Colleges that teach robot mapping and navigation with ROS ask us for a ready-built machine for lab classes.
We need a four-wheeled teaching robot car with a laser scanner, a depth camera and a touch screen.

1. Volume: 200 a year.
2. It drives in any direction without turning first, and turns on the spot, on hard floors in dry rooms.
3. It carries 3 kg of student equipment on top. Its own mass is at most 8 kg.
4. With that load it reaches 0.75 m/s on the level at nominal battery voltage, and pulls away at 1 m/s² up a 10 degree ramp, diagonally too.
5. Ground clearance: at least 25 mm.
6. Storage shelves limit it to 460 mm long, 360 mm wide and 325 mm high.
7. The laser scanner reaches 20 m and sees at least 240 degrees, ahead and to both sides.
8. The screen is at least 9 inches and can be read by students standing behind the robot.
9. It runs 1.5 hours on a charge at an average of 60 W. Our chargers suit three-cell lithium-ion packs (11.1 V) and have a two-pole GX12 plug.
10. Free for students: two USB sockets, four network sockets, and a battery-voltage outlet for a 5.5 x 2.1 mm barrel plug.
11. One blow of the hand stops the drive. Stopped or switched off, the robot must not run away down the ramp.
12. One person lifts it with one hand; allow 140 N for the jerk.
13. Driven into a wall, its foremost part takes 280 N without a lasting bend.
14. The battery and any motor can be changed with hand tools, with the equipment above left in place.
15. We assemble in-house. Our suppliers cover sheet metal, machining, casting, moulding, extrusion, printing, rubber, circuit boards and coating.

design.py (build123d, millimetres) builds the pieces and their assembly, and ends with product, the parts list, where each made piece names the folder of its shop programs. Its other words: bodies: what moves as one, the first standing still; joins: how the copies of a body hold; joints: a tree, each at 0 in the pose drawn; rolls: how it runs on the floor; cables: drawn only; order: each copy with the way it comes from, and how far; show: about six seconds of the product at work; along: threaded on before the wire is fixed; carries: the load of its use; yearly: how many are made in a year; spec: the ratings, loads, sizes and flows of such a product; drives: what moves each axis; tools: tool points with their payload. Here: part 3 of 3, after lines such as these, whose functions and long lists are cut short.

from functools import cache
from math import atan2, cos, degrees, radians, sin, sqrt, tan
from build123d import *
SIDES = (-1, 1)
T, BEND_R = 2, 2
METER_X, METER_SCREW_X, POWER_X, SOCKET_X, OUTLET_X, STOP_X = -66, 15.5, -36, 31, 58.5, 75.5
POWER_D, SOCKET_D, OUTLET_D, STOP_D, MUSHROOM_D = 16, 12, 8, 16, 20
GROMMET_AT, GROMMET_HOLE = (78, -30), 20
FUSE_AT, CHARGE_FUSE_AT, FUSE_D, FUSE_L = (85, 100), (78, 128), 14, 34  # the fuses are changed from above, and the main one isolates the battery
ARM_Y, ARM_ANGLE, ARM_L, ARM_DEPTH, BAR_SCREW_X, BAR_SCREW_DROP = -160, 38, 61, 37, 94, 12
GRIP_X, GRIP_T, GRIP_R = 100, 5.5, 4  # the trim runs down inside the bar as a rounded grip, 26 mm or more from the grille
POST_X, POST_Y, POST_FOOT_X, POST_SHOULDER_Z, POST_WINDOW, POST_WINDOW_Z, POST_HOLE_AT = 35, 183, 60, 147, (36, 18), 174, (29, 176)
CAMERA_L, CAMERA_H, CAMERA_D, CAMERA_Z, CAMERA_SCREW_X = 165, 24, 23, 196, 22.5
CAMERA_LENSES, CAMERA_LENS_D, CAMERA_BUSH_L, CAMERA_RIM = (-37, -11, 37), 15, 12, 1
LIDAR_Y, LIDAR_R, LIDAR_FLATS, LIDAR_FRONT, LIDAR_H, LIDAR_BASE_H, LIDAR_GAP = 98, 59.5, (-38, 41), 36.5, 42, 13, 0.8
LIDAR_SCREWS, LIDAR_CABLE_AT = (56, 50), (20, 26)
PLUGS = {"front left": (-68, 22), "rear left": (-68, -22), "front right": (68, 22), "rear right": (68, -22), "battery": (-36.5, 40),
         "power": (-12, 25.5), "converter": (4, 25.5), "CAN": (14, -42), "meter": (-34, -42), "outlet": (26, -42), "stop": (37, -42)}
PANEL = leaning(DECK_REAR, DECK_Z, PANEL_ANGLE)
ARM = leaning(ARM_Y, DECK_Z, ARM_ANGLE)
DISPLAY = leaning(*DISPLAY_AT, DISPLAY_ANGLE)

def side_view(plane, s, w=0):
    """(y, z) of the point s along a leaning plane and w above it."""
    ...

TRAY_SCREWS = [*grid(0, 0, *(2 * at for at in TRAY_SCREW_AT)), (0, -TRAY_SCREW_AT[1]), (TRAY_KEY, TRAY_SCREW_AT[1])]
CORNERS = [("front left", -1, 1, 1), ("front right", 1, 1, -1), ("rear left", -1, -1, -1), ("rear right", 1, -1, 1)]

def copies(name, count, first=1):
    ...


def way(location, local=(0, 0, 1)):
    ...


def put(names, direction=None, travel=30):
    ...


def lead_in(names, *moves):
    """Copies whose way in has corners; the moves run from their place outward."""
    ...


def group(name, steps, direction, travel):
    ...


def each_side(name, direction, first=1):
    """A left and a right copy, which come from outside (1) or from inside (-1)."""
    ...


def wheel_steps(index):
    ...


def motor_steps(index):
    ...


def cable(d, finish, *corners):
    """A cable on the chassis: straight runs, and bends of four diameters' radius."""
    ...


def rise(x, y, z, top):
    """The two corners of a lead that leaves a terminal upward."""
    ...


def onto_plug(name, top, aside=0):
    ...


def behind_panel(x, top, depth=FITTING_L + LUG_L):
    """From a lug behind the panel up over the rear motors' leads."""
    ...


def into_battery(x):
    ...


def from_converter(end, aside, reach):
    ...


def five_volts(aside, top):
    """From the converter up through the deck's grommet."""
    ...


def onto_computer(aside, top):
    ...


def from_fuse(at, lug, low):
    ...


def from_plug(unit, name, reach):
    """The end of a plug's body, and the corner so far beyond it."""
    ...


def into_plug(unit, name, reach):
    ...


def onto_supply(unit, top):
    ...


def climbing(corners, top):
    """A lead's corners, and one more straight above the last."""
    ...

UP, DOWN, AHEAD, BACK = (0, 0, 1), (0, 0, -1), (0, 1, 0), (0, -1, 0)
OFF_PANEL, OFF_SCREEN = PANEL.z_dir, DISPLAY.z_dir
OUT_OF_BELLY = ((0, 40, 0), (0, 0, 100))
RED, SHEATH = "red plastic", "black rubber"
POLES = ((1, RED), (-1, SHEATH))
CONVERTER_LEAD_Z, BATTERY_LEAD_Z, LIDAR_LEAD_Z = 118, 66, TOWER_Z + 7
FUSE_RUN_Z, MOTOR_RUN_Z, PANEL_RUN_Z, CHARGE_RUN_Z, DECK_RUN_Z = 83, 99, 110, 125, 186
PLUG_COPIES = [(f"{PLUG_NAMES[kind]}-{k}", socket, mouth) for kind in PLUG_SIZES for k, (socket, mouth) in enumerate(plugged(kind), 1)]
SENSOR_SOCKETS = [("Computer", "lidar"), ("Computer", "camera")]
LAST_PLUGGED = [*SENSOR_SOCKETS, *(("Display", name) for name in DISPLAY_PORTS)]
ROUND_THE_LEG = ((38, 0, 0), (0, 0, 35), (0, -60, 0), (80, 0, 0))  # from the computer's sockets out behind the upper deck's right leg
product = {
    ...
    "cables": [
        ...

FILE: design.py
        cable(3, RED, *from_fuse(FUSE_AT, -1, FUSE_RUN_Z - 1), (74, 40, BATTERY_LEAD_Z), (74, 3, BATTERY_LEAD_Z), *into_battery(47)),
        cable(3, RED, *from_fuse(FUSE_AT, 1, FUSE_RUN_Z - 1), (88, -3, FUSE_RUN_Z - 6), (10, -9, FUSE_RUN_Z - 4), *onto_plug("battery", FUSE_RUN_Z - 3, 3.6)),
        cable(3, SHEATH, into_battery(PLUGS["battery"][0] - 3.6)[1], *onto_plug("battery", BATTERY_LEAD_Z, -3.6)),
        cable(1.8, RED, *behind_panel(SOCKET_X + SOCKET_D / 4, CHARGE_RUN_Z), (56, 60, CHARGE_RUN_Z), (64, 100, FUSE_RUN_Z + 2), *from_fuse(CHARGE_FUSE_AT, -1, FUSE_RUN_Z + 2)[::-1]),
        cable(1.8, RED, *from_fuse(CHARGE_FUSE_AT, 1, FUSE_RUN_Z - 3), (66, 92, FUSE_RUN_Z - 3), (66, 8, FUSE_RUN_Z + 6), (38, 5, FUSE_RUN_Z + 6), *into_battery(38)),
        cable(1.8, SHEATH, *behind_panel(SOCKET_X - SOCKET_D / 4, CHARGE_RUN_Z), (SOCKET_X - SOCKET_D / 4, 5, CHARGE_RUN_Z), *into_battery(SOCKET_X - SOCKET_D / 4)),
        *(cable(1.8, RED, *behind_panel(POWER_X + side * POWER_D / 4, PANEL_RUN_Z + 6), *onto_plug("power", PANEL_RUN_Z + 6, side * 2)) for side in SIDES),
        *(cable(1.2, RED, *behind_panel(STOP_X + side * STOP_D / 4, PANEL_RUN_Z - 2 * side), *onto_plug("stop", PANEL_RUN_Z - 2 * side, side * 1.25)) for side in SIDES),
        *(cable(1.5, colour, *behind_panel(OUTLET_X - pole * OUTLET_D / 4, PANEL_RUN_Z + 6 + 2 * pole), *onto_plug("outlet", PANEL_RUN_Z + 6 + 2 * pole, -pole * 1.25))
          for pole, colour in POLES),
        *(cable(1.2, colour, *behind_panel(METER_X - pole * 1.25, PANEL_RUN_Z, 0), *onto_plug("meter", PANEL_RUN_Z, -pole)) for pole, colour in POLES),
        *(cable(1.8, colour, *from_converter(-1, -11 - 1.5 * pole, 13 - 2 * pole), *onto_plug("converter", CONVERTER_LEAD_Z - 6 + 3 * pole, -pole * 2)) for pole, colour in POLES),
        cable(4.2, SHEATH, *five_volts(-4.5, DECK_RUN_Z - 12), *onto_computer(5, DECK_RUN_Z - 12)),
        cable(4.2, SHEATH, *five_volts(0, DECK_RUN_Z), *onto_supply("USB hub", DECK_RUN_Z)),
        cable(4.2, SHEATH, *five_volts(4.5, DECK_RUN_Z), *onto_supply("Network switch", DECK_RUN_Z)),
        cable(2.5, SHEATH, *onto_plug("CAN", PANEL_RUN_Z + 10)[::-1], *rise(GROMMET_AT[0] - 2, GROMMET_AT[1] - 4.5, PANEL_RUN_Z + 10, DECK_RUN_Z - 20),
              (50, -26, DECK_RUN_Z - 20), *onto_computer(-5, DECK_RUN_Z - 20)),
        cable(3, SHEATH, *climbing(from_plug("Computer", "hub", 13), DECK_RUN_Z + 26), *climbing(from_plug("USB hub", "uplink", 13), DECK_RUN_Z + 26)[::-1]),
        cable(4, SHEATH, *from_plug("Computer", "network", 26), *into_plug("Network switch", "uplink", 37)),
        cable(3, SHEATH, (LIDAR_CABLE_AT[0], LIDAR_Y - sqrt(LIDAR_R ** 2 - LIDAR_CABLE_AT[0] ** 2), LIDAR_LEAD_Z), (*LIDAR_CABLE_AT, LIDAR_LEAD_Z), (*LIDAR_CABLE_AT, DECK_RUN_Z + 10),
              *climbing(from_plug("Computer", "lidar", 13), DECK_RUN_Z + 10)[::-1]),
        cable(3.5, SHEATH, (0, POST_Y - CAMERA_BUSH_L, CAMERA_Z), (0, 120, CAMERA_Z), (100, 120, CAMERA_Z), *into_plug("Computer", "camera", 20)),
        cable(3, SHEATH, *from_plug("Display", "USB-C", 18), (80, -34, 205), *climbing(from_plug("USB hub", "display", 13), DECK_RUN_Z + 12)[::-1]),
        cable(4.5, SHEATH, *from_plug("Display", "video", 19), *into_plug("Computer", "display", 19)),
    ],
    "order": [
        put("Belly box-1"),
        lead_in(copies("Belly clinch nut", 2), OFF_PANEL * -8, *OUT_OF_BELLY), put(copies("Belly clinch nut", 4, 3), DOWN, 10), put(copies("Belly clinch nut", 2, 7), BACK, 10),
        put(copies("Belly clinch nut", 6, 9), UP, 10),
        *(step for i in range(len(CORNERS)) for step in motor_steps(i)),
        put(["Power button-1", "Charging socket-1", "Outlet jack-1", "Stop button-1", "Voltmeter-1"], OFF_PANEL, 40), put(copies("Meter screw", 2), OFF_PANEL, 20),
        lead_in(["Power button nut-1", "Charging socket nut-1", "Outlet jack nut-1", "Stop button nut-1", *copies("Meter nut", 2)], OFF_PANEL * -25, *OUT_OF_BELLY),
        # The tray goes in while the box is open, so that its leads are plugged and laid from above
        *group("tray", [put("Tray-1"), put(copies("Controller standoff", 4), DOWN, 15), put(["Controller board-1", "Battery pad-1"], UP),
                        put(copies("Controller screw", 4), UP, 15), put("Battery-1", UP),
                        *group("strap", [put("Battery strap-1"), put(copies("Strap clinch nut", 4), UP, 10), put("Battery pad-2", DOWN, 60)], UP, 60),
                        put(copies("Strap screw", 4), DOWN, 15)], DOWN, 70),
        put(copies("Tray screw", len(TRAY_SCREWS)), DOWN, 15),
        {"group": "deck", "steps": [put("Main deck-1"), put(copies("Computer standoff", 4), DOWN, 15), put(copies("Converter stud", 2), UP, 15),
                                    *each_side("Deck clinch nut", -1), *each_side("Deck clinch nut", -1, 3), put("Grommet-1", UP, 15),
                                    put("Converter-1", DOWN), put(copies("Converter nut", 2), DOWN, 25),
                                    put(["Fuse holder-1", "Charge fuse holder-1"], UP, 50), put(["Fuse holder nut-1", "Charge fuse holder nut-1"], DOWN, 45),
                                    put(["Computer-1", "USB hub-1", "Network switch-1"], UP), put(copies("Computer screw", 4), UP, 15),
                                    put(copies("Deck unit screw", 4), DOWN, 15)]},
        lead_in("@deck", OFF_PANEL * 25, (0, 0, 60)),
        put(copies("Panel screw", 2), OFF_PANEL, 15),
        *(lead_in(plug, way(mouth, (0, 0, 15)), (0, 0, 50)) for plug, socket, mouth in PLUG_COPIES if socket not in LAST_PLUGGED),
        *group("nose", [put("Nose bracket-1"), put(copies("Nose clinch nut", 2), BACK, 10)], AHEAD, 50), put(copies("Nose bracket screw", 2), AHEAD, 15),
        put("Front trim-1", UP, 40), put(copies("Trim screw", 2), DOWN, 15),
        *group("camera", [put("Nose plate-1"), put("Camera post-1", UP), put(copies("Post screw", 4), UP, 15),
                          put(["Camera-1", "Camera glass-1"], AHEAD), put(copies("Camera screw", 2), BACK, 15)], UP, 40),
        put(copies("Nose plate screw", 4), UP, 15),
        *group("tower", [put("Upper deck-1"), put(copies("Foot nut", 4), UP, 10), put("Grommet-2", UP, 15),
                         put(["Lidar-1", "Lidar head-1", "Lidar window-1", "Lidar rotor-1"], UP), put(copies("Lidar screw", 4), DOWN, 15)], UP, 100),
        put(copies("Foot bolt", 4), DOWN, 20),
        *group("display", [put("Cradle-1"), put(copies("Cradle stud", 4), OFF_SCREEN, 12), put(["Display-1", "Screen-1"], DISPLAY.y_dir, 120),
                           put(copies("Display screw", 4), -OFF_SCREEN, 15),
                           *(step for side, first in (("Left", 1), ("Right", 3))
                             for step in group(f"{side} bracket", [put(f"{side} display bracket-1"), put(copies("Bracket clinch nut", 2, first), UP, 10)], -OFF_SCREEN, 20)),
                           put(copies("Cradle nut", 4), -OFF_SCREEN, 10)], UP, 60),
        put(copies("Bracket screw", 4), DOWN, 15),
        *(lead_in(plug, *ROUND_THE_LEG) if socket in SENSOR_SOCKETS else put(plug, way(mouth), 15) for plug, socket, mouth in PLUG_COPIES if socket in LAST_PLUGGED),
        {"group": "handle", "steps": [put("Rear skirt-1"), *each_side("Skirt stud", 1), put("Rear trim-1", ARM.z_dir, 40), put(copies("Bar screw", 2), -ARM.y_dir, 15)]},
        lead_in("@handle", (0, -14, 0), PANEL.y_dir * -30, (0, -180, 0)), *each_side("Skirt screw", 1),
        put("Front skirt-1", AHEAD, 260), *each_side("Skirt screw", 1, 3), put(copies("Skirt screw", 2, 5), AHEAD, 15),
        *(step for i in range(len(CORNERS)) for step in wheel_steps(i)),
    ],
    "show": [
        {"move": {"lidar": 720}, "seconds": 1, "steady": True},
        {"move": {"roll": 350, "lidar": 2160}, "seconds": 2, "steady": True},
        {"move": {"lidar": 2880}, "seconds": 1, "steady": True},
        {"move": {"roll": 0, "lidar": 4320}, "seconds": 2, "steady": True},
    ],
    "spec": {"size": [319, 414, 295], "volts": 11.1, "watts": 60, "run_hours": 1.5,
             "grams": 6400,
             "loads": [{"on": "Rear trim-1", "newtons": 140, "way": [0, -1, 0], "at": [0, *side_view(ARM, T + GRIP_T - ARM_L, 2 * GRIP_R - ARM_DEPTH)]},  # picked up by the bar, with a jerk
                       {"on": "Camera-1", "newtons": 280, "way": [0, -1, 0], "at": [0, POST_Y + CAMERA_D, CAMERA_Z]}]},  # driven into a wall
}
